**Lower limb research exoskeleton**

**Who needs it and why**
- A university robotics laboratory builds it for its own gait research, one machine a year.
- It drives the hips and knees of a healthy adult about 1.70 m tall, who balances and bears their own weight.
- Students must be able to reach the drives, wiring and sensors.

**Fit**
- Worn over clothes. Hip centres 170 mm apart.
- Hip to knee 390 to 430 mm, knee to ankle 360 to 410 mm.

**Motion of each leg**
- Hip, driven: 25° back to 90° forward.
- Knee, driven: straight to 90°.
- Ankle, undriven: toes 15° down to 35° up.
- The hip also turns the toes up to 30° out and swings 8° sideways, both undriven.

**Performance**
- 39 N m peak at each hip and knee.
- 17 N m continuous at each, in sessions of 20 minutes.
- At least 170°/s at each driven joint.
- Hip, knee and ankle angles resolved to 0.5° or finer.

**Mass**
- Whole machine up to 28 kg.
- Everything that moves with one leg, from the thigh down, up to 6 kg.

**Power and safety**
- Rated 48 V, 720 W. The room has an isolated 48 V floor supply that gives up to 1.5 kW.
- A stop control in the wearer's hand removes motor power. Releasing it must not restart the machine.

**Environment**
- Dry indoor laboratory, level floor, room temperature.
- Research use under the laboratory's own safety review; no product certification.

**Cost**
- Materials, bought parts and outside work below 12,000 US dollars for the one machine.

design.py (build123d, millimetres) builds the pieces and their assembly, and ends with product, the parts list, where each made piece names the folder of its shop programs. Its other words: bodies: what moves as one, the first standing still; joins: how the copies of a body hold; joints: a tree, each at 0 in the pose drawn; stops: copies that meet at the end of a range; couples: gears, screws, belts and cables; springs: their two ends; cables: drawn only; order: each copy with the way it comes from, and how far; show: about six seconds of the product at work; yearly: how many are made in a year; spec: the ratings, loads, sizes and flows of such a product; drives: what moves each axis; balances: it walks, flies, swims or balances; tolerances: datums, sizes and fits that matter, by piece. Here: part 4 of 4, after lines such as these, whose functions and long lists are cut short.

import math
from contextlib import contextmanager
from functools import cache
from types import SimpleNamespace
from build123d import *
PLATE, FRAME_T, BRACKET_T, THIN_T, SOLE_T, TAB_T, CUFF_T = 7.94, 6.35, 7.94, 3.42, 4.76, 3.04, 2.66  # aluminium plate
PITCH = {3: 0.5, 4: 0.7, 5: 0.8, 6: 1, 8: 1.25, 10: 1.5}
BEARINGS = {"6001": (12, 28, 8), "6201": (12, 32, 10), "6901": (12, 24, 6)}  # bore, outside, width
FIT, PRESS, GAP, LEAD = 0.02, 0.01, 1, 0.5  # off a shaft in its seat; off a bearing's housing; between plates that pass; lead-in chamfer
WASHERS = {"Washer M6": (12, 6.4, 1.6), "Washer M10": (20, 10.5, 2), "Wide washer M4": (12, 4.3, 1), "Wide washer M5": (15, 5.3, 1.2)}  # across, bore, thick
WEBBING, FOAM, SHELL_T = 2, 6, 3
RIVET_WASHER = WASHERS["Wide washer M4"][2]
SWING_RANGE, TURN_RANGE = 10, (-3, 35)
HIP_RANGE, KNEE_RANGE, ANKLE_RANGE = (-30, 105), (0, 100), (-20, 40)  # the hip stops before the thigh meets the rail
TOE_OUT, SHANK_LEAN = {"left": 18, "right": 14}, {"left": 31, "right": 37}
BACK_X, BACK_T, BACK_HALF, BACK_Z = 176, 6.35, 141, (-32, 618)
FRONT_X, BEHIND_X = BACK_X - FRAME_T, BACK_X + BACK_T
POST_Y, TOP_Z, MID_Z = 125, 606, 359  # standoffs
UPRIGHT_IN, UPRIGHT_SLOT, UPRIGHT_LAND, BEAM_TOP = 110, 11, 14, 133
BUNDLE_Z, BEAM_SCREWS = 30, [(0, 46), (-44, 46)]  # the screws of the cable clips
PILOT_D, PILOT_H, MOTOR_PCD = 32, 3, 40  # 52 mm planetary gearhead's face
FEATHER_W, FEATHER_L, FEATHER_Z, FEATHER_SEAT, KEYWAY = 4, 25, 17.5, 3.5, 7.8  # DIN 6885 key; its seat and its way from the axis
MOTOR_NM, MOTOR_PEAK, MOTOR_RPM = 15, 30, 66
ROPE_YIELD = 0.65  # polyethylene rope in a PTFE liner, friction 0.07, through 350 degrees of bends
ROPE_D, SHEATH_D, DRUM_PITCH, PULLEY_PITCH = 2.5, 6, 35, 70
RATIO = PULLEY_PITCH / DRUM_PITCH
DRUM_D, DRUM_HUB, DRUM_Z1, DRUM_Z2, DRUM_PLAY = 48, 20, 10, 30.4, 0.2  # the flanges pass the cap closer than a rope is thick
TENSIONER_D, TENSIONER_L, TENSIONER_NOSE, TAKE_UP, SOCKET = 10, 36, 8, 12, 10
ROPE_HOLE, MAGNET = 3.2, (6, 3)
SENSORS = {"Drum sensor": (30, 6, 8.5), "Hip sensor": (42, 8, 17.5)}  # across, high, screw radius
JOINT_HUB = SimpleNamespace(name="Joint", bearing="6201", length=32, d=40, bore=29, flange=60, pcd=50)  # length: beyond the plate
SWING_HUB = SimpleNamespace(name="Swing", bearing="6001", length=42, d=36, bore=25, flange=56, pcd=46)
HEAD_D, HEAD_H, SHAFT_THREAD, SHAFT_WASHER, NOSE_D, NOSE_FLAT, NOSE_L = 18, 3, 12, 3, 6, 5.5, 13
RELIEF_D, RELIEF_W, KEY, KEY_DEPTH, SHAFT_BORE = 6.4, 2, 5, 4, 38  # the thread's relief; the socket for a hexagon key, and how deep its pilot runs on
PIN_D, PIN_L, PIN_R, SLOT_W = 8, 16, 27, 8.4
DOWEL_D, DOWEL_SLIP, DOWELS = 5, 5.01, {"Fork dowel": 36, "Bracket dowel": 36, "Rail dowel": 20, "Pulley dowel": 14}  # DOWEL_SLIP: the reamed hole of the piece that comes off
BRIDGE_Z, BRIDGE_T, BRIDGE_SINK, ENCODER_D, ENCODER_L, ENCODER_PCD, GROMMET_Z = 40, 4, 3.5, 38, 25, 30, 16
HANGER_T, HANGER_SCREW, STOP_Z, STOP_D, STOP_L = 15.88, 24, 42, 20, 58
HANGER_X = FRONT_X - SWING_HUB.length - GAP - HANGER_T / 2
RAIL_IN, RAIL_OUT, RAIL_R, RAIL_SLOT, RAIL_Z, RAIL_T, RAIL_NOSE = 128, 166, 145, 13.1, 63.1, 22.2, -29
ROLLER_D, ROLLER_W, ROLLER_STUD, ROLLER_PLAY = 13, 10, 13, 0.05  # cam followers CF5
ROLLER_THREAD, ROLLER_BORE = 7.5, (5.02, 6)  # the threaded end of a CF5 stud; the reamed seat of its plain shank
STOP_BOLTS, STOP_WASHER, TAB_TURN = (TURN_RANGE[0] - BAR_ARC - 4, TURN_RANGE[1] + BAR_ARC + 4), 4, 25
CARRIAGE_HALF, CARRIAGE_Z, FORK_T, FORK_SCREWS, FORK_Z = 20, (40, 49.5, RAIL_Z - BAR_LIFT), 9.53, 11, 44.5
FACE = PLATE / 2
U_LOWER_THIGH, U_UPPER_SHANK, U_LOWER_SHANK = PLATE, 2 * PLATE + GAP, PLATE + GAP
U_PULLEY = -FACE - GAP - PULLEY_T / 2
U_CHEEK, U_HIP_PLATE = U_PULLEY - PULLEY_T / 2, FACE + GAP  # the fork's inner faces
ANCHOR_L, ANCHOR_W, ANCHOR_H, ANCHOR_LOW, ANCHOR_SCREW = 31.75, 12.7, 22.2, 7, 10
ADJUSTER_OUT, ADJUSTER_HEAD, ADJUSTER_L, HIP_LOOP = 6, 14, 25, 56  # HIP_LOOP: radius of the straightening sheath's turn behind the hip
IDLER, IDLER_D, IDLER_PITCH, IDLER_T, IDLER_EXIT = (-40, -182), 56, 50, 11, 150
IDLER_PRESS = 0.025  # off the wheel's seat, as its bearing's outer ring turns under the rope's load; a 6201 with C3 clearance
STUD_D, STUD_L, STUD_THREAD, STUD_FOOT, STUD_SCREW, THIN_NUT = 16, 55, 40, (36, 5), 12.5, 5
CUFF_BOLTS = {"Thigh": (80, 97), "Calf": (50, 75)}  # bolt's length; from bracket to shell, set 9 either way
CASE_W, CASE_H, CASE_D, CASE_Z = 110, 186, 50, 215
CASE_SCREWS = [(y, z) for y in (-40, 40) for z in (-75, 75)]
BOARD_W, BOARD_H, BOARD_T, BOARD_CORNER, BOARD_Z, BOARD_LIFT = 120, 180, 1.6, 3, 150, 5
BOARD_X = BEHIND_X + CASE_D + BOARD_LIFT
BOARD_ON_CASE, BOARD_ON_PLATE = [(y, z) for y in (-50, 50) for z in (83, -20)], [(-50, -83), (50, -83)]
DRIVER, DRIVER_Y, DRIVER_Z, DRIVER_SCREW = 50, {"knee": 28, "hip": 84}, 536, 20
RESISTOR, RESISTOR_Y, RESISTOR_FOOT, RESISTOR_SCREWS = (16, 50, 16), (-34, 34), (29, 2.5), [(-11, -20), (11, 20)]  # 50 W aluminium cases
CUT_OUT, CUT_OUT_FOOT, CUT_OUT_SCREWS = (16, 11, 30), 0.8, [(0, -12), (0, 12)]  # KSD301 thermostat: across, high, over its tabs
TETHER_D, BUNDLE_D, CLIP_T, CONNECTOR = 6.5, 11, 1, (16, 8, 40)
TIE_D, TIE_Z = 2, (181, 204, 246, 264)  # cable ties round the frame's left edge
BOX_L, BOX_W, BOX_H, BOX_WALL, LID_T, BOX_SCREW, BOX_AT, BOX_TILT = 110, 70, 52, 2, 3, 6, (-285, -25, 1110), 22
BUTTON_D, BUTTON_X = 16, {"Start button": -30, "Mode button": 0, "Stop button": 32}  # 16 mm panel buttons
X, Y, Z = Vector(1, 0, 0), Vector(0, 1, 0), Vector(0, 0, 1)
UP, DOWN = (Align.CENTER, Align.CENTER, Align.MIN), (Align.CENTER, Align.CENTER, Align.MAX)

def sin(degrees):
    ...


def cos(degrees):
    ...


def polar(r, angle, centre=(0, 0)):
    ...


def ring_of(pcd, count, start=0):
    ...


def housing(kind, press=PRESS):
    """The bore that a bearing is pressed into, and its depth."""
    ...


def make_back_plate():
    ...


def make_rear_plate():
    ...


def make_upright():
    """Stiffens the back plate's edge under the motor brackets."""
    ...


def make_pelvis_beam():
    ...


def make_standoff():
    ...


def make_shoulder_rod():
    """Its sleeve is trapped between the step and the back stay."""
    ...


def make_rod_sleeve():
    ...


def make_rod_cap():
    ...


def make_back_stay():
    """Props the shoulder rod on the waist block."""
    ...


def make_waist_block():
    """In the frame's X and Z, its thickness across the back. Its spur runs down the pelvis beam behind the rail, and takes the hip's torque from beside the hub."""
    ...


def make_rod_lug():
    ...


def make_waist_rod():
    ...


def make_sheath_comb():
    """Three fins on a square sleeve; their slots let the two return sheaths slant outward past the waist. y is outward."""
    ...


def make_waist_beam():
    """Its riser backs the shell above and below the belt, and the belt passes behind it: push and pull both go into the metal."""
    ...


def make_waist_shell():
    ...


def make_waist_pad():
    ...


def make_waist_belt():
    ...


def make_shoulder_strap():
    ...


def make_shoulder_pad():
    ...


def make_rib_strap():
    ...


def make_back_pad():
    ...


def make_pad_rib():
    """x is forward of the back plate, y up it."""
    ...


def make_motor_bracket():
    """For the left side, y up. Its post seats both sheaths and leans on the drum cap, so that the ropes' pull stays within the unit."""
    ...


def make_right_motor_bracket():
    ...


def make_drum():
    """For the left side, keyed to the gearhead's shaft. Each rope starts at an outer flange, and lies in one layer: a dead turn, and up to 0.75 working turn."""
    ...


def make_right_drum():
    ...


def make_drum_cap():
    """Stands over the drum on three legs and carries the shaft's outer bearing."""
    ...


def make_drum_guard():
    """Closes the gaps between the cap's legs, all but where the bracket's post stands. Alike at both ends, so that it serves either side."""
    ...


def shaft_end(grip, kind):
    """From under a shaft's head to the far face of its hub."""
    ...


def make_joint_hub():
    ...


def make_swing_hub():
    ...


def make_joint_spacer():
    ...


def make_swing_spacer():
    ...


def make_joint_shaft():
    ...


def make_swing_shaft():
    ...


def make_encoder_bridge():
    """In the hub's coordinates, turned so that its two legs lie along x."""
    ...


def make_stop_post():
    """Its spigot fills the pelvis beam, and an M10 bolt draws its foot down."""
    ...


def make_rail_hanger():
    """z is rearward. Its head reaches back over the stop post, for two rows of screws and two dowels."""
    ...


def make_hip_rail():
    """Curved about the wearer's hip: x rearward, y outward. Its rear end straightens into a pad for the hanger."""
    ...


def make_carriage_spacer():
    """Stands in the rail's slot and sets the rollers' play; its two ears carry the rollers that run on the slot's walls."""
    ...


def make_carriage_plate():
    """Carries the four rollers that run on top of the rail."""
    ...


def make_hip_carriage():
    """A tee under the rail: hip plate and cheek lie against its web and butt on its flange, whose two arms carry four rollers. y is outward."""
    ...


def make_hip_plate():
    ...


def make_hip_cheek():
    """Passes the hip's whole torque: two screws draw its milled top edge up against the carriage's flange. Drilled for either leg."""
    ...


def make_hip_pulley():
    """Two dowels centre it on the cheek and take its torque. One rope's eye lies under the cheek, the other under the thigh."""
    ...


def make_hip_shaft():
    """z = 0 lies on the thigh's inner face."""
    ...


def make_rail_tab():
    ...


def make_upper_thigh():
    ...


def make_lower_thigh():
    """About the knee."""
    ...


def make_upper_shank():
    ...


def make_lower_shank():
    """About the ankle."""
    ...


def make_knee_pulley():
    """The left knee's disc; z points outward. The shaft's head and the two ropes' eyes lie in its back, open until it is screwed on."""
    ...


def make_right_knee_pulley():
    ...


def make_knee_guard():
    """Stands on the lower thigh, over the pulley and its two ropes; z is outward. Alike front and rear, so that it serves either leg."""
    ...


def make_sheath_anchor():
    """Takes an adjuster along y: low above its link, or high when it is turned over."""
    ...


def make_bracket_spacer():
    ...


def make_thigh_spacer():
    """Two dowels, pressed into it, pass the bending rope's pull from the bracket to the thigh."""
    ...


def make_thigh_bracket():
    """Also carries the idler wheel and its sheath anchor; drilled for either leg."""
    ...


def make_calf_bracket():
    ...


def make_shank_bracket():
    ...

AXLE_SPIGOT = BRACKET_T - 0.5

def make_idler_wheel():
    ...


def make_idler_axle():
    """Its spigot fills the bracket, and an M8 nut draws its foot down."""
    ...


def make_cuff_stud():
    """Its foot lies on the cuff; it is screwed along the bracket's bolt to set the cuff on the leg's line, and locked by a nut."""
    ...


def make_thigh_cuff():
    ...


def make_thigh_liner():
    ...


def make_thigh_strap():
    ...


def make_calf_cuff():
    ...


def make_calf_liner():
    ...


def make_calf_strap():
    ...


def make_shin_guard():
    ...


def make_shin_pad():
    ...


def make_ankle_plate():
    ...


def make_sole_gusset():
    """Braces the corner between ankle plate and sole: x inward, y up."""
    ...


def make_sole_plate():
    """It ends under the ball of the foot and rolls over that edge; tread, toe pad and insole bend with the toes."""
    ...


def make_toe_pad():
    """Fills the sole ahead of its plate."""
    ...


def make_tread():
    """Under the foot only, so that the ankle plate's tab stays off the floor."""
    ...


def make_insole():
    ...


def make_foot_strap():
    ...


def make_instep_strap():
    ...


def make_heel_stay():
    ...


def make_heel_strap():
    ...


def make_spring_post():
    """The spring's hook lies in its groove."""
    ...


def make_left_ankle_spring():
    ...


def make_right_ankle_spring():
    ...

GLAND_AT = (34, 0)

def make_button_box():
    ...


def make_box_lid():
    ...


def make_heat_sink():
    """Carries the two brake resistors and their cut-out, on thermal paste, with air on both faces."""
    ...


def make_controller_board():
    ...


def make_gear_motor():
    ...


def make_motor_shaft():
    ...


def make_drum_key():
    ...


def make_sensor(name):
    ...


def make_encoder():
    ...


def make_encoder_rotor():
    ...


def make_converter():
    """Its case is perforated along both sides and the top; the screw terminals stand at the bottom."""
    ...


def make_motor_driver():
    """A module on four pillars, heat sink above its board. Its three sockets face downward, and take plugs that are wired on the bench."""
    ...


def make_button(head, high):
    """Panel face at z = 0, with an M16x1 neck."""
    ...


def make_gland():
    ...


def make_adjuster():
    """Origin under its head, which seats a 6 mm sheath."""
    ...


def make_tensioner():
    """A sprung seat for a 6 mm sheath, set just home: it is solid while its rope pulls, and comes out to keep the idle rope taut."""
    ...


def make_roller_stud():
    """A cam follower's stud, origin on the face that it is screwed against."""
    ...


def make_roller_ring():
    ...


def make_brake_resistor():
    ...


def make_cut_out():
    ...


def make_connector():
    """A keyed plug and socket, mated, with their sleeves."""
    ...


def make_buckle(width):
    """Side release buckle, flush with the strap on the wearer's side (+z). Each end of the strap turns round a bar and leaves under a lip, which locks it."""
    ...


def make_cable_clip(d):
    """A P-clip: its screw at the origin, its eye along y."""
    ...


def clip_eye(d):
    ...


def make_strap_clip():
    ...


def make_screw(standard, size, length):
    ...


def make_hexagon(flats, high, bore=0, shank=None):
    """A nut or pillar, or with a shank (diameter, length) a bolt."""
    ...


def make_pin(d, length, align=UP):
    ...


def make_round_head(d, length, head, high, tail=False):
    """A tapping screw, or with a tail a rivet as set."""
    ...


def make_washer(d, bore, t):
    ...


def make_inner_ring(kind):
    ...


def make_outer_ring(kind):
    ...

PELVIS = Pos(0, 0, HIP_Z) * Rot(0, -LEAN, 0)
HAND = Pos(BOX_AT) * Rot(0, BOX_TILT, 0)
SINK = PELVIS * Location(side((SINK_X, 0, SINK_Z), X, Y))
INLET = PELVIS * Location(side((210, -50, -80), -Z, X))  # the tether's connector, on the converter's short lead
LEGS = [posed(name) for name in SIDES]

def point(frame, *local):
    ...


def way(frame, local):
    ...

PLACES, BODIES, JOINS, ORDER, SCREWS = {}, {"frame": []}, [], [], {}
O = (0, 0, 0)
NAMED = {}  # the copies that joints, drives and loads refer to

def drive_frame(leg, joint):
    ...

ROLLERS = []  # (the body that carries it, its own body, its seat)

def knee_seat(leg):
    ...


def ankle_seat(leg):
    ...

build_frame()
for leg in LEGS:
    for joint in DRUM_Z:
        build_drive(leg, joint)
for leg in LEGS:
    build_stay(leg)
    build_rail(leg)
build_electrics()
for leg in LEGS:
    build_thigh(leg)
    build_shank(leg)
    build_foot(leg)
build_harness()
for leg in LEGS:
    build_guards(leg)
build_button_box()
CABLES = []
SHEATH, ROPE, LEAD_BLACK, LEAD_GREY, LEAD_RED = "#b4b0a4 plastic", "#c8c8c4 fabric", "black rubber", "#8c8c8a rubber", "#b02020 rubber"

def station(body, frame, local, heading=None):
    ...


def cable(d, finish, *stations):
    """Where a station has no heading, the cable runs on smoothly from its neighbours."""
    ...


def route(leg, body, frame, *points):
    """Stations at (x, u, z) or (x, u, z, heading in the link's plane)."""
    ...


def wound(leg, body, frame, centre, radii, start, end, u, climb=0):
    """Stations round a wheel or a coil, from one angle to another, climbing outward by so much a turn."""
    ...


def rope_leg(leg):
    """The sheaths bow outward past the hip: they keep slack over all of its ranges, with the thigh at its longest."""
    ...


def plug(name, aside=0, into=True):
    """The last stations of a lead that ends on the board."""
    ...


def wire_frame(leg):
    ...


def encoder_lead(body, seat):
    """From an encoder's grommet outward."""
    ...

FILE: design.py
def wire_leg(leg):
    """Each encoder's lead is left at its full length and coiled; the three climb to the board in one grey sleeve. They cross knee and hip in slack loops."""
    n, thigh, shank = leg.name, f"{leg.name} thigh", f"{leg.name} shank"
    on_frame, on_thigh, on_shank = ((lambda *p, body=body, frame=frame: route(leg, body, frame, *p)) for body, frame in (("frame", PELVIS), (thigh, leg.thigh), (shank, leg.shank)))
    out, lift = clip_eye(BUNDLE_D)
    clip = [(BEHIND_X + lift, POST_Y - out, BUNDLE_Z + k * 8, 90) for k in (-1, 1)]
    sleeve = on_thigh((84, 26, -128), (96, 30, -56)) + on_frame((108, 282, -70), (150, 268, -26), (186, 192, -30), (197, 122, -32), *clip, (215, 100, 110), (BOARD_X + 30, 70, 150))
    climb = sleeve + plug(f"{n} leg")
    cable(BUNDLE_D, LEAD_GREY, *sleeve)
    radius, high, _ = SENSORS["Hip sensor"]
    cable(4.5, "#2c2c2e rubber", *route(leg, f"{n} carriage", leg.carriage, (0, U_CHEEK - FORK_T - high / 2, -radius / 2, -90)),
          *on_thigh((-24, -36, -48), (-8, -36, -88), (22, -8, -98)), *wound(leg, thigh, leg.thigh, (26, -106), (36, 38), 180, 180 + 3 * 360 + 90, FACE + 4, 5), *climb)
    cable(4.5, "#2c2c2e rubber", *encoder_lead(thigh, knee_seat(leg)), *on_thigh((-34, -36, -362), (-50, 10, -345), (-45, 41, -345), (10, 47, -345), (70, 50, -362)),
          *on_shank((20, 44, -50)), *wound(leg, shank, leg.shank, (-2, -108), (24, 58), 100, 100 + 3 * 360 + 270, U_UPPER_SHANK + FACE + 5, 5),
          *on_shank((46, 48, -84)), *on_thigh((180, 52, -334), (72, 42, -268), (70, 36, -200)), *climb)
    cable(4.5, "#2c2c2e rubber", *encoder_lead(shank, ankle_seat(leg)),
          *wound(leg, shank, leg.shank, (-42, -296), (36, 42), -150, -150 - 3 * 360 - 90, 57, -5),
          *on_shank((24, 34, -215), (40, 36, -150), (58, 40, -100)), *on_thigh((202, 44, -326), (82, 36, -266), (77, 32, -200)), *climb)
    cable(3, "#8c2020 rubber", *on_shank((30, 24, -286), (38, 28, -155), (46, 42, -84), (60, 46, -37)), *on_thigh((40, 46, -350), (22, 44, -294), (64, 40, -215)), *sleeve)  # a spare pair for a foot switch


def tie_tails(leg):
    """The uncut tails of four cable ties, and the ties round the frame's edge."""
    for link_name, start, tail in (("thigh", (20, 16, -69), (-101, 30, -52)), ("shank", (104, 6, -228), (196, 0, -395)),
                                   ("shank", (17, 40, -56), (-27, 44, -36)), ("shank", (30, 22, -285), (-4, 44, -283))):
        bow = Vector(start) / 2 + Vector(tail) / 2 + Vector(0, 6, 4)
        cable(2.5, "white plastic", *route(leg, f"{leg.name} {link_name}", getattr(leg, link_name), start, tuple(bow), tail))
    middle, r = (FRONT_X + BEHIND_X) / 2, (BEHIND_X - FRONT_X) / 2 + TIE_D
    outer, inner = [(BACK_HALF - TIE_D, a) for a in (0, 90, 180)], [(UPRIGHT_IN - 2 * TIE_D, a) for a in (180, 270, 360)]
    for z in TIE_Z:
        cable(TIE_D, "white plastic", *[station("frame", PELVIS, leg.at(*polar(r, a, (middle, y)), z), leg.at(-sin(a), cos(a), 0)) for y, a in outer + inner + outer[:1]])


USB_LEAD = [(BOARD_X + 26, 14, 40), (250, -45, -10), (239, -60, -83), (211, -60, -124), (169, -60, -175), (163, -60, -203), (173, -60, -262), (175, -60, -305)]
HANGING_LEADS = [("#504880 rubber", USB_LEAD, (6,)), ("#504880 rubber", [(200, -24, 50), (204, -26, 2), (200, -26, -87), (200, -26, -130)], (2,)),
                 (LEAD_BLACK, [(190, -60, 20), (197, -72, -34), (176, -75, -84), (149, -75, -142), (154, -75, -166), (160, -75, -183), (167, -75, -211)], (3, 5))]


def wire_supply():
    on_frame = lambda *points: [station("frame", PELVIS, p) for p in points]
    terminal = lambda y: station("frame", PELVIS, (BEHIND_X + 16, y, CASE_Z - CASE_H / 2 - 14), -Z)
    out, lift = clip_eye(TETHER_D)
    floor = [(x, y, TETHER_D / 2 + 0.5) for x, y in ((153, -146), (234, -215), (412, -208), (471, -171), (582, -112), (700, 0))]
    cable(TETHER_D, LEAD_BLACK, terminal(-28), *[station("frame", PELVIS, (BEHIND_X + lift, -out, BEAM_SCREWS[0][1] + k * 8), -Z) for k in (1, -1)], *on_frame((200, -38, -24)), station("frame", INLET, O, Z))
    cable(TETHER_D, LEAD_BLACK, station("frame", INLET, (0, 0, CONNECTOR[2]), Z),
          *[station("frame", Pos(), p) for p in [(216, -72, 572), (189, -90, 490), (174, -95, 351), (145, -85, 184), (122, -85, 40)] + floor])
    for y, finish in ((-3.6, LEAD_BLACK), (3.6, LEAD_RED)):
        cable(4.5, finish, terminal(22 + 2 * y), *on_frame((213, 16 + 2 * y, 62), (BOARD_X + 8, 2 * y, 38), (BOARD_X + 30, y - 4, 52)), *plug("supply", y))
    on_sink = lambda *points: [station("frame", SINK, p) for p in points]
    for y in RESISTOR_Y:
        pin = lambda k: station("frame", SINK, (y, k * (RESISTOR[1] / 2 + 10), RESISTOR[2] / 2), Z)
        cable(2.5, LEAD_RED, pin(-1), *on_sink((0.6 * y, -46, 44), (0.1 * y + 2.5, -86, 72)), *plug("brake", 2.54))
        cable(2.5, LEAD_BLACK, pin(1), *on_sink((y, 14, 34), (0.6 * y, -34, 56), (0.1 * y - 2.5, -86, 78)), *plug("brake", -2.54))
    for k in (-1, 1):
        tab = station("frame", SINK, (k * (CUT_OUT[2] / 2 - 2), 0, CUT_OUT[1] - 1), Z)
        cable(2, LEAD_BLACK, tab, *on_sink((4 * k - 8, -20, 44), (2 * k - 34, -84, 70)), *plug("cut-out", 1.25 * k))
    left, (y, z) = LEGS[0], BEAM_SCREWS[1]
    cable(TETHER_D, LEAD_GREY, *[station("frame", HAND, (*GLAND_AT, z), -Z) for z in (-30, -BOX_H - 24)],
          *[station("frame", Pos(), p) for p in ((-215, -70, 985), (-160, -150, 940), (-134, -225, 890), (-132, -290, 820))],
          *route(left, "left thigh", left.thigh, (-151, 50, -133), (-84, 62, -194), (-18, 66, -216), (57, 56, -198), (96, 38, -128), (108, 36, -56)),
          *on_frame((172, -205, -62), (214, -145, -36), (212, -92, 18)), *[station("frame", PELVIS, (BEHIND_X + lift, y + k * 8, z - out), Y) for k in (-1, 1)],
          *on_frame((216, -14, 32), (BOARD_X + 24, -22, 46)), *plug("box"))
    for finish, lead, lumps in HANGING_LEADS:
        cable(3.5, finish, *(plug("controller", 0, False) if lead is USB_LEAD else []), *on_frame(*lead))
        for k in lumps:
            cable(11, finish, *on_frame(*lead[k:k + 2]))


for leg in LEGS:
    rope_leg(leg)
    wire_frame(leg)
    wire_leg(leg)
wire_supply()
tie_tails(LEGS[0])


# ---- The product

AL, BENT_AL, STAINLESS, BLACK = "aluminium 6061-T6", "aluminium 5052-H32", "stainless steel 303", "black plastic"
MADE = {
    (AL, "aluminium"): "Upright, Pelvis beam, Standoff, Shoulder rod, Back stay, Waist block, Rod lug, Waist beam, Motor bracket, Drum, Drum cap, Joint hub, Swing hub, "
                       "Joint spacer, Swing spacer, Stop post, Rail hanger, Hip rail, Carriage plate, Hip carriage, Hip plate, Hip cheek, Hip pulley, Upper thigh, Lower thigh, "
                       "Upper shank, Lower shank, Knee pulley, Sheath anchor, Bracket spacer, Cuff stud, Ankle plate, Sole plate, Spring post, Rod cap, "
                       "Right motor bracket, Right knee pulley, Carriage spacer, Sole gusset, Right drum, Thigh spacer",
    (AL, "dark grey anodised aluminium"): "Waist rod",
    (BENT_AL, "aluminium"): "Rail tab, Thigh bracket, Calf bracket, Shank bracket",
    ("alloy steel 42CrMo4", "steel"): "Joint shaft, Swing shaft",
    (STAINLESS, "stainless steel"): "Hip shaft, Idler axle",
    ("stainless steel 304", "stainless steel"): "Left ankle spring, Right ankle spring",
    (AL, "#a88850 anodised aluminium"): "Idler wheel",
    ("phenolic laminate", "#b38c62 plastic"): "Back plate",
    ("acrylic", "clear"): "Rear plate",
    ("acetal (POM)", BLACK): "Rod sleeve",
    ("PETG", "#dcdcdc plastic"): "Sheath comb",
    ("PETG", BLACK): "Encoder bridge, Drum guard, Knee guard",
    ("PETG", "#b89b78 plastic"): "Button box",
    ("ABS", "#b89b78 plastic"): "Box lid",
    ("ABS", "#b9bcbc plastic"): "Waist shell",
    (BENT_AL, "black anodised aluminium"): "Thigh cuff, Calf cuff, Heat sink",
    ("ABS", BLACK): "Shin guard",
    ("foam", "black foam"): "Back pad, Waist pad, Thigh liner, Calf liner, Pad rib, Shoulder pad, Shin pad",
    ("foam", "#9a9282 foam"): "Insole, Toe pad",
    ("fabric", "black fabric"): "Waist belt, Shoulder strap, Thigh strap, Calf strap, Foot strap, Heel strap, Rib strap, Instep strap, Heel stay",
    ("rubber", "#9a9282 rubber"): "Tread",
    ("FR4", "green plastic"): "Controller board",
}


def thread(male, d, start, end, pitch=None):
    return {"male": male, "d": d, "pitch": pitch or PITCH[d], "from": list(start), "to": list(end)}


def tapped_holes(d, points, start, end):
    return [thread(False, d, (*p, start), (*p, end)) for p in points]


def unit(name, finish, material, grams, threads=None):
    return {"bought": name, "finish": finish, "material": material, "grams": grams, **({"threads": threads} if threads else {})}


MOTOR = f"planetary gear motor 52 mm, 53:1, on a flat brushless motor 60 mm, 24 V 150 W, with Hall sensors, {MOTOR_NM} N m at {MOTOR_RPM} rpm, keyed shaft"
ROLLER = "cam follower CF5, 13 x 9, stud M5 with hexagon socket"
ENCODER = "absolute encoder 38 mm, 12 bit PWM, 6 mm D bore, 2.5 m lead"
BUTTON_NECK = [thread(True, BUTTON_D, (0, 0, 0), (0, 0, -12), 1)]
BOUGHT = {
    "Gear motor": unit(MOTOR, "steel", "steel", 1065, tapped_holes(5, ring_of(MOTOR_PCD, 4, 45), 0, -9.4)),
    "Gear motor shaft": unit(MOTOR, "steel", "steel", 55),
    "Drum key": unit(f"parallel key DIN 6885 A {FEATHER_W}x{FEATHER_W}x{FEATHER_L}", "steel", "steel", 3),
    "Roller stud, thread lock": unit(ROLLER, "steel", "steel", 4.5, [thread(True, 5, (0, 0, ROLLER_THREAD - ROLLER_STUD), (0, 0, -ROLLER_STUD))]),
    "Roller ring": unit(ROLLER, "steel", "steel", 6),
    "Joint encoder": unit(ENCODER, BLACK, "aluminium", 65, tapped_holes(3, ring_of(ENCODER_PCD, 2, 90), 0, 6)),
    "Joint encoder rotor": unit(ENCODER, "steel", "steel", 6),
    "Drum sensor": unit("magnetic angle encoder 30 mm, 12 bit PWM, 3.3 V", "#4c504e plastic", "ABS", 7),
    "Hip sensor": unit("magnetic angle encoder 42 mm, 12 bit PWM, 3.3 V", BLACK, "ABS", 14),
    "Converter": unit("enclosed step-down DC-DC converter, 36 to 60 V in, 24 V 30 A 720 W out, 60 A for 5 s, with current limit", "#77756f paint", "aluminium", 720,
                      tapped_holes(4, [(y, -z) for y, z in CASE_SCREWS], 0, 7) + tapped_holes(3, [(y, BOARD_Z + z - CASE_Z) for y, z in BOARD_ON_CASE], CASE_D, CASE_D - 7)),
    "Motor driver": unit("brushless servo driver module, 12 to 50 V, 8 A, 15 A peak, with its own current limit, plug-in terminals and heat sink", "#3c3a3c paint", "aluminium", 66,
                         tapped_holes(3, [(k * DRIVER_SCREW, k * DRIVER_SCREW) for k in (-1, 1)], 0, 8)),
    "Brake resistor": unit("wirewound brake resistor 3.3 ohm 50 W, aluminium case", "gold anodised aluminium", "aluminium", 29),
    "Thermal cut-out": unit("bimetal thermostat KSD301, opens at 85 C, 24 V 3 A", BLACK, "bakelite", 5),
    "Tether connector": unit("XT60 plug and socket, 30 A, with sleeves", BLACK, "PA6", 9),
    "Stop button": unit("emergency stop button 16 mm, latching, two normally closed contacts, 24 V 3 A", "#c0202c plastic", "PA6", 16, BUTTON_NECK),
    "Start button": unit("push button 16 mm, normally open, 24 V 3 A", "#18a060 plastic", "PA6", 9, BUTTON_NECK),
    "Mode button": unit("push button 16 mm, black, normally open, 24 V 3 A", BLACK, "PA6", 9, BUTTON_NECK),
    "Button nut": unit("panel nut M16x1", "chrome", "brass", 3, [thread(False, BUTTON_D, O, (0, 0, 3), 1)]),
    "Cable gland": {"bought": "GLAND M12"},
    "Gland nut": {"bought": "ISO4035 M12x1.5"},
    "Lid screw": {"bought": "TAPPING 2.9x9.5"},
    "Barrel adjuster": unit(f"Bowden barrel adjuster M6x{ADJUSTER_L} for 6 mm sheath", "#d8d2bc paint", "brass", 8, [thread(True, 6, O, (0, 0, -ADJUSTER_L))]),
    "Rope tensioner": unit(f"sprung Bowden sheath stop M6 for 6 mm sheath, {TAKE_UP} mm take-up, 30 to 60 N", "#d8d2bc paint", "brass", 12, [thread(True, 6, O, (0, 0, -TENSIONER_NOSE))]),
    **{f"Buckle {width}": unit(f"side release buckle {width} mm, adjustable", BLACK, "acetal (POM)", grams) for width, grams in ((25, 11), (30, 13), (38, 17), (50, 22))},
    "Strap clip": unit("webbing anchor clip 12 mm", BLACK, "acetal (POM)", 3),
    "Bundle clip": unit("P-clip for 11 mm cable, M6", BLACK, "PA6", 2),
    "Lead clip": unit("P-clip for 6.5 mm cable, M6", BLACK, "PA6", 1),
    "Clip rivet": {"bought": "RIVET 4x8"},
    "Cuff rivet": {"bought": f"RIVET 4x{CUFF_T + WEBBING + RIVET_WASHER:g}"},
    "Belt rivet": {"bought": f"RIVET 4x{SHELL_T + WEBBING + RIVET_WASHER:g}"},
    "Board pillar": unit("hexagon pillar M3x55, female both ends", "brass", "brass", 10, [thread(False, 3, O, (0, 0, CASE_D + BOARD_LIFT))]),
    "Board spacer": unit("nylon spacer 3.2 x 6 x 5", "white plastic", "PA6", 0.1),
    "Shim ring": unit("shim ring 12 x 16 x 1", "steel", "steel", 0.7),
    "Sensor magnet": {"bought": "MAGNET 6x3"},  # magnetised across its diameter, which the name can't say
    "Stop pin": {"bought": f"ISO2338 {PIN_D}x{PIN_L}"},
    **{name: {"bought": f"ISO2338 {DOWEL_D}x{length}"} for name, length in DOWELS.items()},
    "Nut M3": {"bought": "ISO4032 M3"},
    "Stud M6x40": {"bought": "ROD M6x40"},
    "Shaft nut M8, thread lock": {"bought": "ISO4032 M8"},
    "Lock nut M6": {"bought": "ISO4035 M6"},
    "Stop bolt M10x45": {"bought": "ISO4017 M10x45"},
    "Stop nut M10": {"bought": "ISO4032 M10"},
    "Post bolt M10x30, thread lock": {"bought": "ISO4017 M10x30"},
    **{f"Cuff bolt M10x{length}": {"bought": f"ISO4017 M10x{length}"} for length, _ in CUFF_BOLTS.values()},
    "Lock nut M10": {"bought": "ISO4035 M10"},
    "Stop washer": unit(f"thick washer 10.5 x 20 x {STOP_WASHER}", "steel", "steel", 7),
    "Shaft washer": unit(f"thick washer 8.4 x 16 x {SHAFT_WASHER}, hardened", "steel", "steel", 3.4),
    "Wide washer M5": unit("wide washer 5.3 x 15 x 1.2", "steel", "steel", 1.5),
    "Wide washer M4": unit("wide washer 4.3 x 12 x 1", "steel", "steel", 0.8),
    **{f"Washer M{size}": {"bought": f"ISO7089 M{size}"} for size in (6, 10)},
    **{f"Bearing {kind} {ring} ring": {"bought": f"BEARING {kind}"} for kind in BEARINGS for ring in ("inner", "outer")},
    **{name: {"bought": f"{standard} M{size}x{length}", **({"finish": "blackened steel"} if name.startswith("Black") else {})} for name, (standard, size, length) in SCREWS.items()},
}
PIECES = {name: {"folder": name.lower().replace(" ", "_"), "material": material, "finish": finish} for (material, finish), names in MADE.items() for name in names.split(", ")}
PIECES["Joint shaft"]["threads"], PIECES["Swing shaft"]["threads"] = (
    [thread(True, 8, (0, 0, end + 1.5), (0, 0, end + SHAFT_THREAD - 0.5))] for end in (shaft_end(PLATE, JOINT_HUB), shaft_end(HANGER_T, SWING_HUB)))
PIECES["Idler axle"]["threads"] = [thread(True, 8, (0, 0, -AXLE_SPIGOT - RELIEF_W), (0, 0, -AXLE_SPIGOT - SHAFT_THREAD))]
PIECES["Sheath anchor"]["threads"] = [thread(False, 6, (0, -ANCHOR_W / 2, ANCHOR_LOW), (0, ANCHOR_W / 2, ANCHOR_LOW))]

JOINTS, STOPS, COUPLES, DRIVES, SPRINGS = [], [], [], [], []


def hinge(name, on, moves, frame, at, axis, limits=None, pose=0, **more):
    JOINTS.append({"name": name, "type": "hinge", "on": on, "moves": moves, "at": point(frame, at), "axis": way(frame, axis),
                   **({"range": [round(v - pose, 1) for v in limits]} if limits else {}), **more})
    return JOINTS[-1].get("range")


def step_up(name, angle):
    return {f"{name} hip": angle, f"{name} knee": angle}


def stops(joint, ends, *pairs):
    STOPS.extend({"joint": joint, "at": end, "between": pair} for end, pair in zip(ends, pairs * (3 - len(pairs))))


for k, leg in enumerate(LEGS):
    n, s = leg.name, leg.s
    ends = hinge(f"{n} hip swing", "frame", f"{n} rail", leg.rail, (HANGER_X, 0, 0), s * X, (-SWING_RANGE, SWING_RANGE), leg.swing, holds_by="load", after=step_up(n, 15))
    stops(f"{n} hip swing", ends, [NAMED[n, "hanger"], f"Stop post-{k + 1}"])
    ends = hinge(f"{n} hip rotation", f"{n} rail", f"{n} carriage", leg.rail, (0, 0, RAIL_Z), -s * Z, TURN_RANGE, TOE_OUT[n], holds_by="load", after=step_up(n, 15))
    stops(f"{n} hip rotation", ends, *[[NAMED[n, "bar"], NAMED[n, end]] for end in ("front", "rear")])
    ends = hinge(f"{n} hip", f"{n} carriage", f"{n} thigh", leg.thigh, O, Y, HIP_RANGE, leg.hip)
    stops(f"{n} hip", ends, [NAMED[n, "hip", "pin"], NAMED[n, "hip", "pulley"]])
    ends = hinge(f"{n} knee", f"{n} thigh", f"{n} shank", leg.shank, leg.at(0, U_LOWER_THIGH, 0), -Y, KNEE_RANGE, leg.knee)
    stops(f"{n} knee", ends, [NAMED[n, "upper shank"], NAMED[n, "knee", "pin"]])
    ends = hinge(f"{n} ankle", f"{n} shank", f"{n} foot", leg.foot, leg.at(0, U_LOWER_SHANK, 0), Y, ANKLE_RANGE, leg.ankle, holds_by="load", after=step_up(n, 35))
    stops(f"{n} ankle", ends, [NAMED[n, "ankle plate"], NAMED[n, "ankle", "pin"]])
    hinge(f"{n} idler", f"{n} thigh", f"{n} idler", leg.thigh, leg.at(IDLER[0], U_PULLEY, IDLER[1]), -Y)
    COUPLES.append({"follows": f"{n} idler", "drive": f"{n} hip", "ratio": -PULLEY_PITCH / IDLER_PITCH, "cable": True})
    for joint, sense in (("knee", -1), ("hip", 1)):  # a drum's lower rope straightens the knee, and bends the hip
        hinge(f"{n} {joint} drum", "frame", f"{n} {joint} drum", drive_frame(leg, joint), (0, 0, DRUM_Z1), -s * Z)
        COUPLES.append({"follows": f"{n} {joint} drum", "drive": f"{n} {joint}", "ratio": sense * RATIO, "cable": True})
        DRIVES.append({"joint": f"{n} {joint}", "by": NAMED[n, joint, "motor"], "rated": round(MOTOR_NM * RATIO * ROPE_YIELD, 1), "peak": round(MOTOR_PEAK * RATIO * ROPE_YIELD), "speed": MOTOR_RPM * 6 / RATIO})
    SPRINGS.append({"copy": NAMED[n, "spring"], "from": [f"{n} shank", NAMED[n, "hooks"][0]], "to": [f"{n} foot", NAMED[n, "hooks"][1]]})
for on, body, seat in ROLLERS:
    hinge(body, on, body, seat, (0, 0, ROLLER_W / 2), Z)


def stride(seconds, *angles):
    move = {}
    for leg, (hip, knee, ankle, turn, swing) in zip(LEGS, angles):
        move.update({f"{leg.name} hip": hip - leg.hip, f"{leg.name} knee": knee - leg.knee, f"{leg.name} ankle": ankle - leg.ankle,
                     f"{leg.name} hip rotation": turn - TOE_OUT[leg.name], f"{leg.name} hip swing": swing - leg.swing})
    return {"move": {joint: round(value, 1) for joint, value in move.items()}, "seconds": seconds}


HEEL_STRIKE, STANCE, PUSH_OFF, SWING_THROUGH = (52, 28, -5, 12, 1), (36, 54, 27, 8, 0), (8, 40, 30, 4, 1), (68, 92, 14, 14, 6)
GAIT = [(STANCE, SWING_THROUGH), (PUSH_OFF, HEEL_STRIKE), (SWING_THROUGH, STANCE), (HEEL_STRIKE, PUSH_OFF)]
SHOW = [stride(0.6, *moment) for moment in 2 * GAIT + GAIT[:1]] + [{"move": dict.fromkeys(stride(0, *GAIT[0])["move"], 0), "seconds": 0.6}]


def copies(name, piece):
    return [place * piece for place in PLACES[name]]


def screws(name):
    return copies(name, make_screw(*SCREWS[name]))


if __name__ == "__main__":
    assembly = Compound(children=[
        *copies("Back plate", make_back_plate()),  # Back plate
        *copies("Pelvis beam", make_pelvis_beam()),  # Pelvis beam
        *copies("Stop post", make_stop_post()),  # Stop post
        *copies("Upright", make_upright()),  # Upright
        *copies("Standoff", make_standoff()),  # Standoff
        *copies("Motor bracket", make_motor_bracket()),  # Motor bracket
        *copies("Right motor bracket", make_right_motor_bracket()),  # Right motor bracket
        *copies("Drum", make_drum()),  # Drum
        *copies("Right drum", make_right_drum()),  # Right drum
        *copies("Drum cap", make_drum_cap()),  # Drum cap
        *copies("Drum guard", make_drum_guard()),  # Drum guard
        *copies("Shoulder rod", make_shoulder_rod()),  # Shoulder rod
        *copies("Rod sleeve", make_rod_sleeve()),  # Rod sleeve
        *copies("Waist block", make_waist_block()),  # Waist block
        *copies("Back stay", make_back_stay()),  # Back stay
        *copies("Sheath comb", make_sheath_comb()),  # Sheath comb
        *copies("Waist rod", make_waist_rod()),  # Waist rod
        *copies("Rod lug", make_rod_lug()),  # Rod lug
        *copies("Swing hub", make_swing_hub()),  # Swing hub
        *copies("Swing spacer", make_swing_spacer()),  # Swing spacer
        *copies("Hip rail", make_hip_rail()),  # Hip rail
        *copies("Rail hanger", make_rail_hanger()),  # Rail hanger
        *copies("Rail tab", make_rail_tab()),  # Rail tab
        *copies("Carriage spacer", make_carriage_spacer()),  # Carriage spacer
        *copies("Carriage plate", make_carriage_plate()),  # Carriage plate
        *copies("Hip carriage", make_hip_carriage()),  # Hip carriage
        *copies("Swing shaft", make_swing_shaft()),  # Swing shaft
        *copies("Controller board", make_controller_board()),  # Controller board
        *copies("Rear plate", make_rear_plate()),  # Rear plate
        *copies("Heat sink", make_heat_sink()),  # Heat sink
        *copies("Hip cheek", make_hip_cheek()),  # Hip cheek
        *copies("Hip pulley", make_hip_pulley()),  # Hip pulley
        *copies("Upper thigh", make_upper_thigh()),  # Upper thigh
        *copies("Hip shaft", make_hip_shaft()),  # Hip shaft
        *copies("Sheath anchor", make_sheath_anchor()),  # Sheath anchor
        *copies("Hip plate", make_hip_plate()),  # Hip plate
        *copies("Bracket spacer", make_bracket_spacer()),  # Bracket spacer
        *copies("Thigh spacer", make_thigh_spacer()),  # Thigh spacer
        *copies("Thigh bracket", make_thigh_bracket()),  # Thigh bracket
        *copies("Idler axle", make_idler_axle()),  # Idler axle
        *copies("Idler wheel", make_idler_wheel()),  # Idler wheel
        *copies("Cuff stud", make_cuff_stud()),  # Cuff stud
        *copies("Thigh cuff", make_thigh_cuff()),  # Thigh cuff
        *copies("Thigh liner", make_thigh_liner()),  # Thigh liner
        *copies("Thigh strap", make_thigh_strap()),  # Thigh strap
        *copies("Lower thigh", make_lower_thigh()),  # Lower thigh
        *copies("Joint hub", make_joint_hub()),  # Joint hub
        *copies("Joint spacer", make_joint_spacer()),  # Joint spacer
        *copies("Upper shank", make_upper_shank()),  # Upper shank
        *copies("Joint shaft", make_joint_shaft()),  # Joint shaft
        *copies("Encoder bridge", make_encoder_bridge()),  # Encoder bridge
        *copies("Knee pulley", make_knee_pulley()),  # Knee pulley
        *copies("Right knee pulley", make_right_knee_pulley()),  # Right knee pulley
        *copies("Knee guard", make_knee_guard()),  # Knee guard
        *copies("Lower shank", make_lower_shank()),  # Lower shank
        *copies("Calf bracket", make_calf_bracket()),  # Calf bracket
        *copies("Calf cuff", make_calf_cuff()),  # Calf cuff
        *copies("Calf liner", make_calf_liner()),  # Calf liner
        *copies("Calf strap", make_calf_strap()),  # Calf strap
        *copies("Shin guard", make_shin_guard()),  # Shin guard
        *copies("Shin pad", make_shin_pad()),  # Shin pad
        *copies("Shank bracket", make_shank_bracket()),  # Shank bracket
        *copies("Ankle plate", make_ankle_plate()),  # Ankle plate
        *copies("Sole plate", make_sole_plate()),  # Sole plate
        *copies("Sole gusset", make_sole_gusset()),  # Sole gusset
        *copies("Insole", make_insole()),  # Insole
        *copies("Toe pad", make_toe_pad()),  # Toe pad
        *copies("Foot strap", make_foot_strap()),  # Foot strap
        *copies("Instep strap", make_instep_strap()),  # Instep strap
        *copies("Heel stay", make_heel_stay()),  # Heel stay
        *copies("Tread", make_tread()),  # Tread
        *copies("Heel strap", make_heel_strap()),  # Heel strap
        *copies("Spring post", make_spring_post()),  # Spring post
        *copies("Left ankle spring", make_left_ankle_spring()),  # Left ankle spring
        *copies("Right ankle spring", make_right_ankle_spring()),  # Right ankle spring
        *copies("Back pad", make_back_pad()),  # Back pad
        *copies("Pad rib", make_pad_rib()),  # Pad rib
        *copies("Waist beam", make_waist_beam()),  # Waist beam
        *copies("Waist shell", make_waist_shell()),  # Waist shell
        *copies("Waist pad", make_waist_pad()),  # Waist pad
        *copies("Waist belt", make_waist_belt()),  # Waist belt
        *copies("Shoulder strap", make_shoulder_strap()),  # Shoulder strap
        *copies("Shoulder pad", make_shoulder_pad()),  # Shoulder pad
        *copies("Rib strap", make_rib_strap()),  # Rib strap
        *copies("Rod cap", make_rod_cap()),  # Rod cap
        *copies("Button box", make_button_box()),  # Button box
        *copies("Box lid", make_box_lid()),  # Box lid
        *copies("Bundle clip", make_cable_clip(BUNDLE_D)),  # Bundle clip
        *copies("Lead clip", make_cable_clip(TETHER_D)),  # Lead clip
        *copies("Washer M6", make_washer(*WASHERS["Washer M6"])),  # Washer M6
        *copies("Washer M10", make_washer(*WASHERS["Washer M10"])),  # Washer M10
        *copies("Post bolt M10x30, thread lock", make_hexagon(16, 6.4, shank=(10, 30))),  # Post bolt M10x30, thread lock
        *copies("Lock nut M6", make_hexagon(10, 3, 6)),  # Lock nut M6
        *copies("Barrel adjuster", make_adjuster()),  # Barrel adjuster
        *copies("Rope tensioner", make_tensioner()),  # Rope tensioner
        *copies("Gear motor", make_gear_motor()),  # Gear motor
        *copies("Gear motor shaft", make_motor_shaft()),  # Gear motor shaft
        *copies("Drum key", make_drum_key()),  # Drum key
        *copies("Sensor magnet", make_pin(*MAGNET)),  # Sensor magnet
        *copies("Bearing 6901 outer ring", make_outer_ring("6901")),  # Bearing 6901 outer ring
        *copies("Bearing 6901 inner ring", make_inner_ring("6901")),  # Bearing 6901 inner ring
        *copies("Drum sensor", make_sensor("Drum sensor")),  # Drum sensor
        *copies("Stud M6x40", make_pin(6, 40, DOWN)),  # Stud M6x40
        *copies("Bearing 6001 outer ring", make_outer_ring("6001")),  # Bearing 6001 outer ring
        *copies("Bearing 6001 inner ring", make_inner_ring("6001")),  # Bearing 6001 inner ring
        *copies("Shim ring", make_washer(16, 12.1, GAP)),  # Shim ring
        *copies("Stop washer", make_washer(20, 10.5, STOP_WASHER)),  # Stop washer
        *copies("Stop bolt M10x45", make_hexagon(16, 6.4, shank=(10, 45))),  # Stop bolt M10x45
        *copies("Stop nut M10", make_hexagon(16, 8.4, 10)),  # Stop nut M10
        *copies("Roller stud, thread lock", make_roller_stud()),  # Roller stud, thread lock
        *copies("Roller ring", make_roller_ring()),  # Roller ring
        *copies("Cuff bolt M10x80", make_hexagon(16, 6.4, shank=(10, 80))),  # Cuff bolt M10x80
        *copies("Cuff bolt M10x50", make_hexagon(16, 6.4, shank=(10, 50))),  # Cuff bolt M10x50

        *copies("Lock nut M10", make_hexagon(16, THIN_NUT, 10)),  # Lock nut M10
        *copies("Shaft washer", make_washer(16, 8.4, SHAFT_WASHER)),  # Shaft washer
        *copies("Shaft nut M8, thread lock", make_hexagon(13, 6.8, 8)),  # Shaft nut M8, thread lock
        *copies("Converter", make_converter()),  # Converter
        *copies("Brake resistor", make_brake_resistor()),  # Brake resistor
        *copies("Thermal cut-out", make_cut_out()),  # Thermal cut-out
        *copies("Nut M3", make_hexagon(5.5, 2.4, 3)),  # Nut M3
        *copies("Tether connector", make_connector()),  # Tether connector
        *copies("Board pillar", make_hexagon(5.5, CASE_D + BOARD_LIFT, 3)),  # Board pillar
        *copies("Board spacer", make_washer(6, 3.2, BOARD_LIFT)),  # Board spacer
        *copies("Motor driver", make_motor_driver()),  # Motor driver
        *copies("Fork dowel", make_pin(DOWEL_D, DOWELS["Fork dowel"])),  # Fork dowel
        *copies("Bracket dowel", make_pin(DOWEL_D, DOWELS["Bracket dowel"])),  # Bracket dowel
        *copies("Rail dowel", make_pin(DOWEL_D, DOWELS["Rail dowel"])),  # Rail dowel
        *copies("Pulley dowel", make_pin(DOWEL_D, DOWELS["Pulley dowel"])),  # Pulley dowel
        *copies("Stop pin", make_pin(PIN_D, PIN_L)),  # Stop pin
        *copies("Hip sensor", make_sensor("Hip sensor")),  # Hip sensor
        *copies("Bearing 6201 outer ring", make_outer_ring("6201")),  # Bearing 6201 outer ring
        *copies("Bearing 6201 inner ring", make_inner_ring("6201")),  # Bearing 6201 inner ring
        *copies("Joint encoder", make_encoder()),  # Joint encoder
        *copies("Joint encoder rotor", make_encoder_rotor()),  # Joint encoder rotor
        *copies("Strap clip", make_strap_clip()),  # Strap clip
        *copies("Clip rivet", make_round_head(4, 8, 7, 2.4, True)),  # Clip rivet
        *copies("Cuff rivet", make_round_head(4, CUFF_T + WEBBING + RIVET_WASHER, 7, 2.4, True)),  # Cuff rivet
        *copies("Belt rivet", make_round_head(4, SHELL_T + WEBBING + RIVET_WASHER, 7, 2.4, True)),  # Belt rivet
        *copies("Buckle 25", make_buckle(25)),  # Buckle 25
        *copies("Buckle 30", make_buckle(30)),  # Buckle 30
        *copies("Buckle 38", make_buckle(38)),  # Buckle 38
        *copies("Buckle 50", make_buckle(50)),  # Buckle 50
        *copies("Wide washer M4", make_washer(*WASHERS["Wide washer M4"])),  # Wide washer M4
        *copies("Wide washer M5", make_washer(*WASHERS["Wide washer M5"])),  # Wide washer M5
        *copies("Cable gland", make_gland()),  # Cable gland
        *copies("Gland nut", make_hexagon(18, 6, 12)),  # Gland nut
        *copies("Start button", make_button(17, 9)),  # Start button
        *copies("Mode button", make_button(17, 14)),  # Mode button
        *copies("Stop button", make_button(26, 20)),  # Stop button
        *copies("Button nut", make_hexagon(19, 3, BUTTON_D)),  # Button nut
        *copies("Lid screw", make_round_head(2.9, 9.5, 5.6, 2.2)),  # Lid screw
        *screws("Black screw M5x20, thread lock"),  # Black screw M5x20, thread lock
        *screws("Black screw M6x12, thread lock"),  # Black screw M6x12, thread lock
        *screws("Black screw M6x20"),  # Black screw M6x20
        *screws("Button screw M3x10"),  # Button screw M3x10
        *screws("Button screw M3x12"),  # Button screw M3x12
        *screws("Button screw M3x16"),  # Button screw M3x16
        *screws("Button screw M3x8"),  # Button screw M3x8
        *screws("Button screw M4x8, thread lock"),  # Button screw M4x8, thread lock
        *screws("Button screw M5x10"),  # Button screw M5x10
        *screws("Button screw M5x14, thread lock"),  # Button screw M5x14, thread lock
        *screws("Button screw M5x16, thread lock"),  # Button screw M5x16, thread lock
        *screws("Button screw M5x8, thread lock"),  # Button screw M5x8, thread lock
        *screws("Cap screw M3x40"),  # Cap screw M3x40
        *screws("Cap screw M3x40, thread lock"),  # Cap screw M3x40, thread lock
        *screws("Cap screw M4x12"),  # Cap screw M4x12
        *screws("Cap screw M4x12, thread lock"),  # Cap screw M4x12, thread lock
        *screws("Cap screw M4x25, thread lock"),  # Cap screw M4x25, thread lock
        *screws("Cap screw M5x10, thread lock"),  # Cap screw M5x10, thread lock
        *screws("Cap screw M5x12, thread lock"),  # Cap screw M5x12, thread lock
        *screws("Cap screw M5x14, thread lock"),  # Cap screw M5x14, thread lock
        *screws("Cap screw M5x20, thread lock"),  # Cap screw M5x20, thread lock
        *screws("Cap screw M5x28, thread lock"),  # Cap screw M5x28, thread lock
        *screws("Cap screw M6x16"),  # Cap screw M6x16
        *screws("Cap screw M6x16, thread lock"),  # Cap screw M6x16, thread lock
        *screws("Cap screw M6x20"),  # Cap screw M6x20
        *screws("Cap screw M6x25"),  # Cap screw M6x25
        *screws("Cap screw M6x25, thread lock"),  # Cap screw M6x25, thread lock
        *screws("Cap screw M6x35"),  # Cap screw M6x35
        *screws("Cap screw M6x35, thread lock"),  # Cap screw M6x35, thread lock
        *screws("Cap screw M6x40, thread lock"),  # Cap screw M6x40, thread lock
        *screws("Cap screw M6x45, thread lock"),  # Cap screw M6x45, thread lock
        *screws("Cap screw M6x50"),  # Cap screw M6x50
    ])

product = {
    "name": "Lower limb research exoskeleton",
    "yearly": 1,
    "pieces": {**PIECES, **BOUGHT},
    "bodies": BODIES,
    "joins": JOINS,
    "joints": JOINTS,
    "stops": STOPS,
    "couples": COUPLES,
    "drives": DRIVES,
    "springs": SPRINGS,
    "balances": True,  # it has no balance of its own: it walks with its wearer, who keeps it upright and bears the weight
    "cables": CABLES,
    "order": ORDER,
    "show": SHOW,
    # Dowel holes get their last pass of the reamer through both pieces, once these are screwed together.
    "tolerances": {"together": [["Hip carriage", "Hip cheek"], ["Hip carriage", "Hip plate"], ["Hip rail", "Rail hanger"], ["Thigh spacer", "Upper thigh"], ["Thigh spacer", "Thigh bracket"],
                                ["Hip cheek", "Hip pulley"], ["Upper shank", "Knee pulley"], ["Upper shank", "Right knee pulley"]],
                   "Idler wheel": {"features": [{"at": [0, 0, 0], "d": housing("6201", IDLER_PRESS)[0], "size": "JS6"}]}},
    "spec": {"grams": 22000, "volts": 48, "watts": 720, "loads": [{"joint": drive["joint"], "newton_metres": drive["peak"]} for drive in DRIVES]},
}
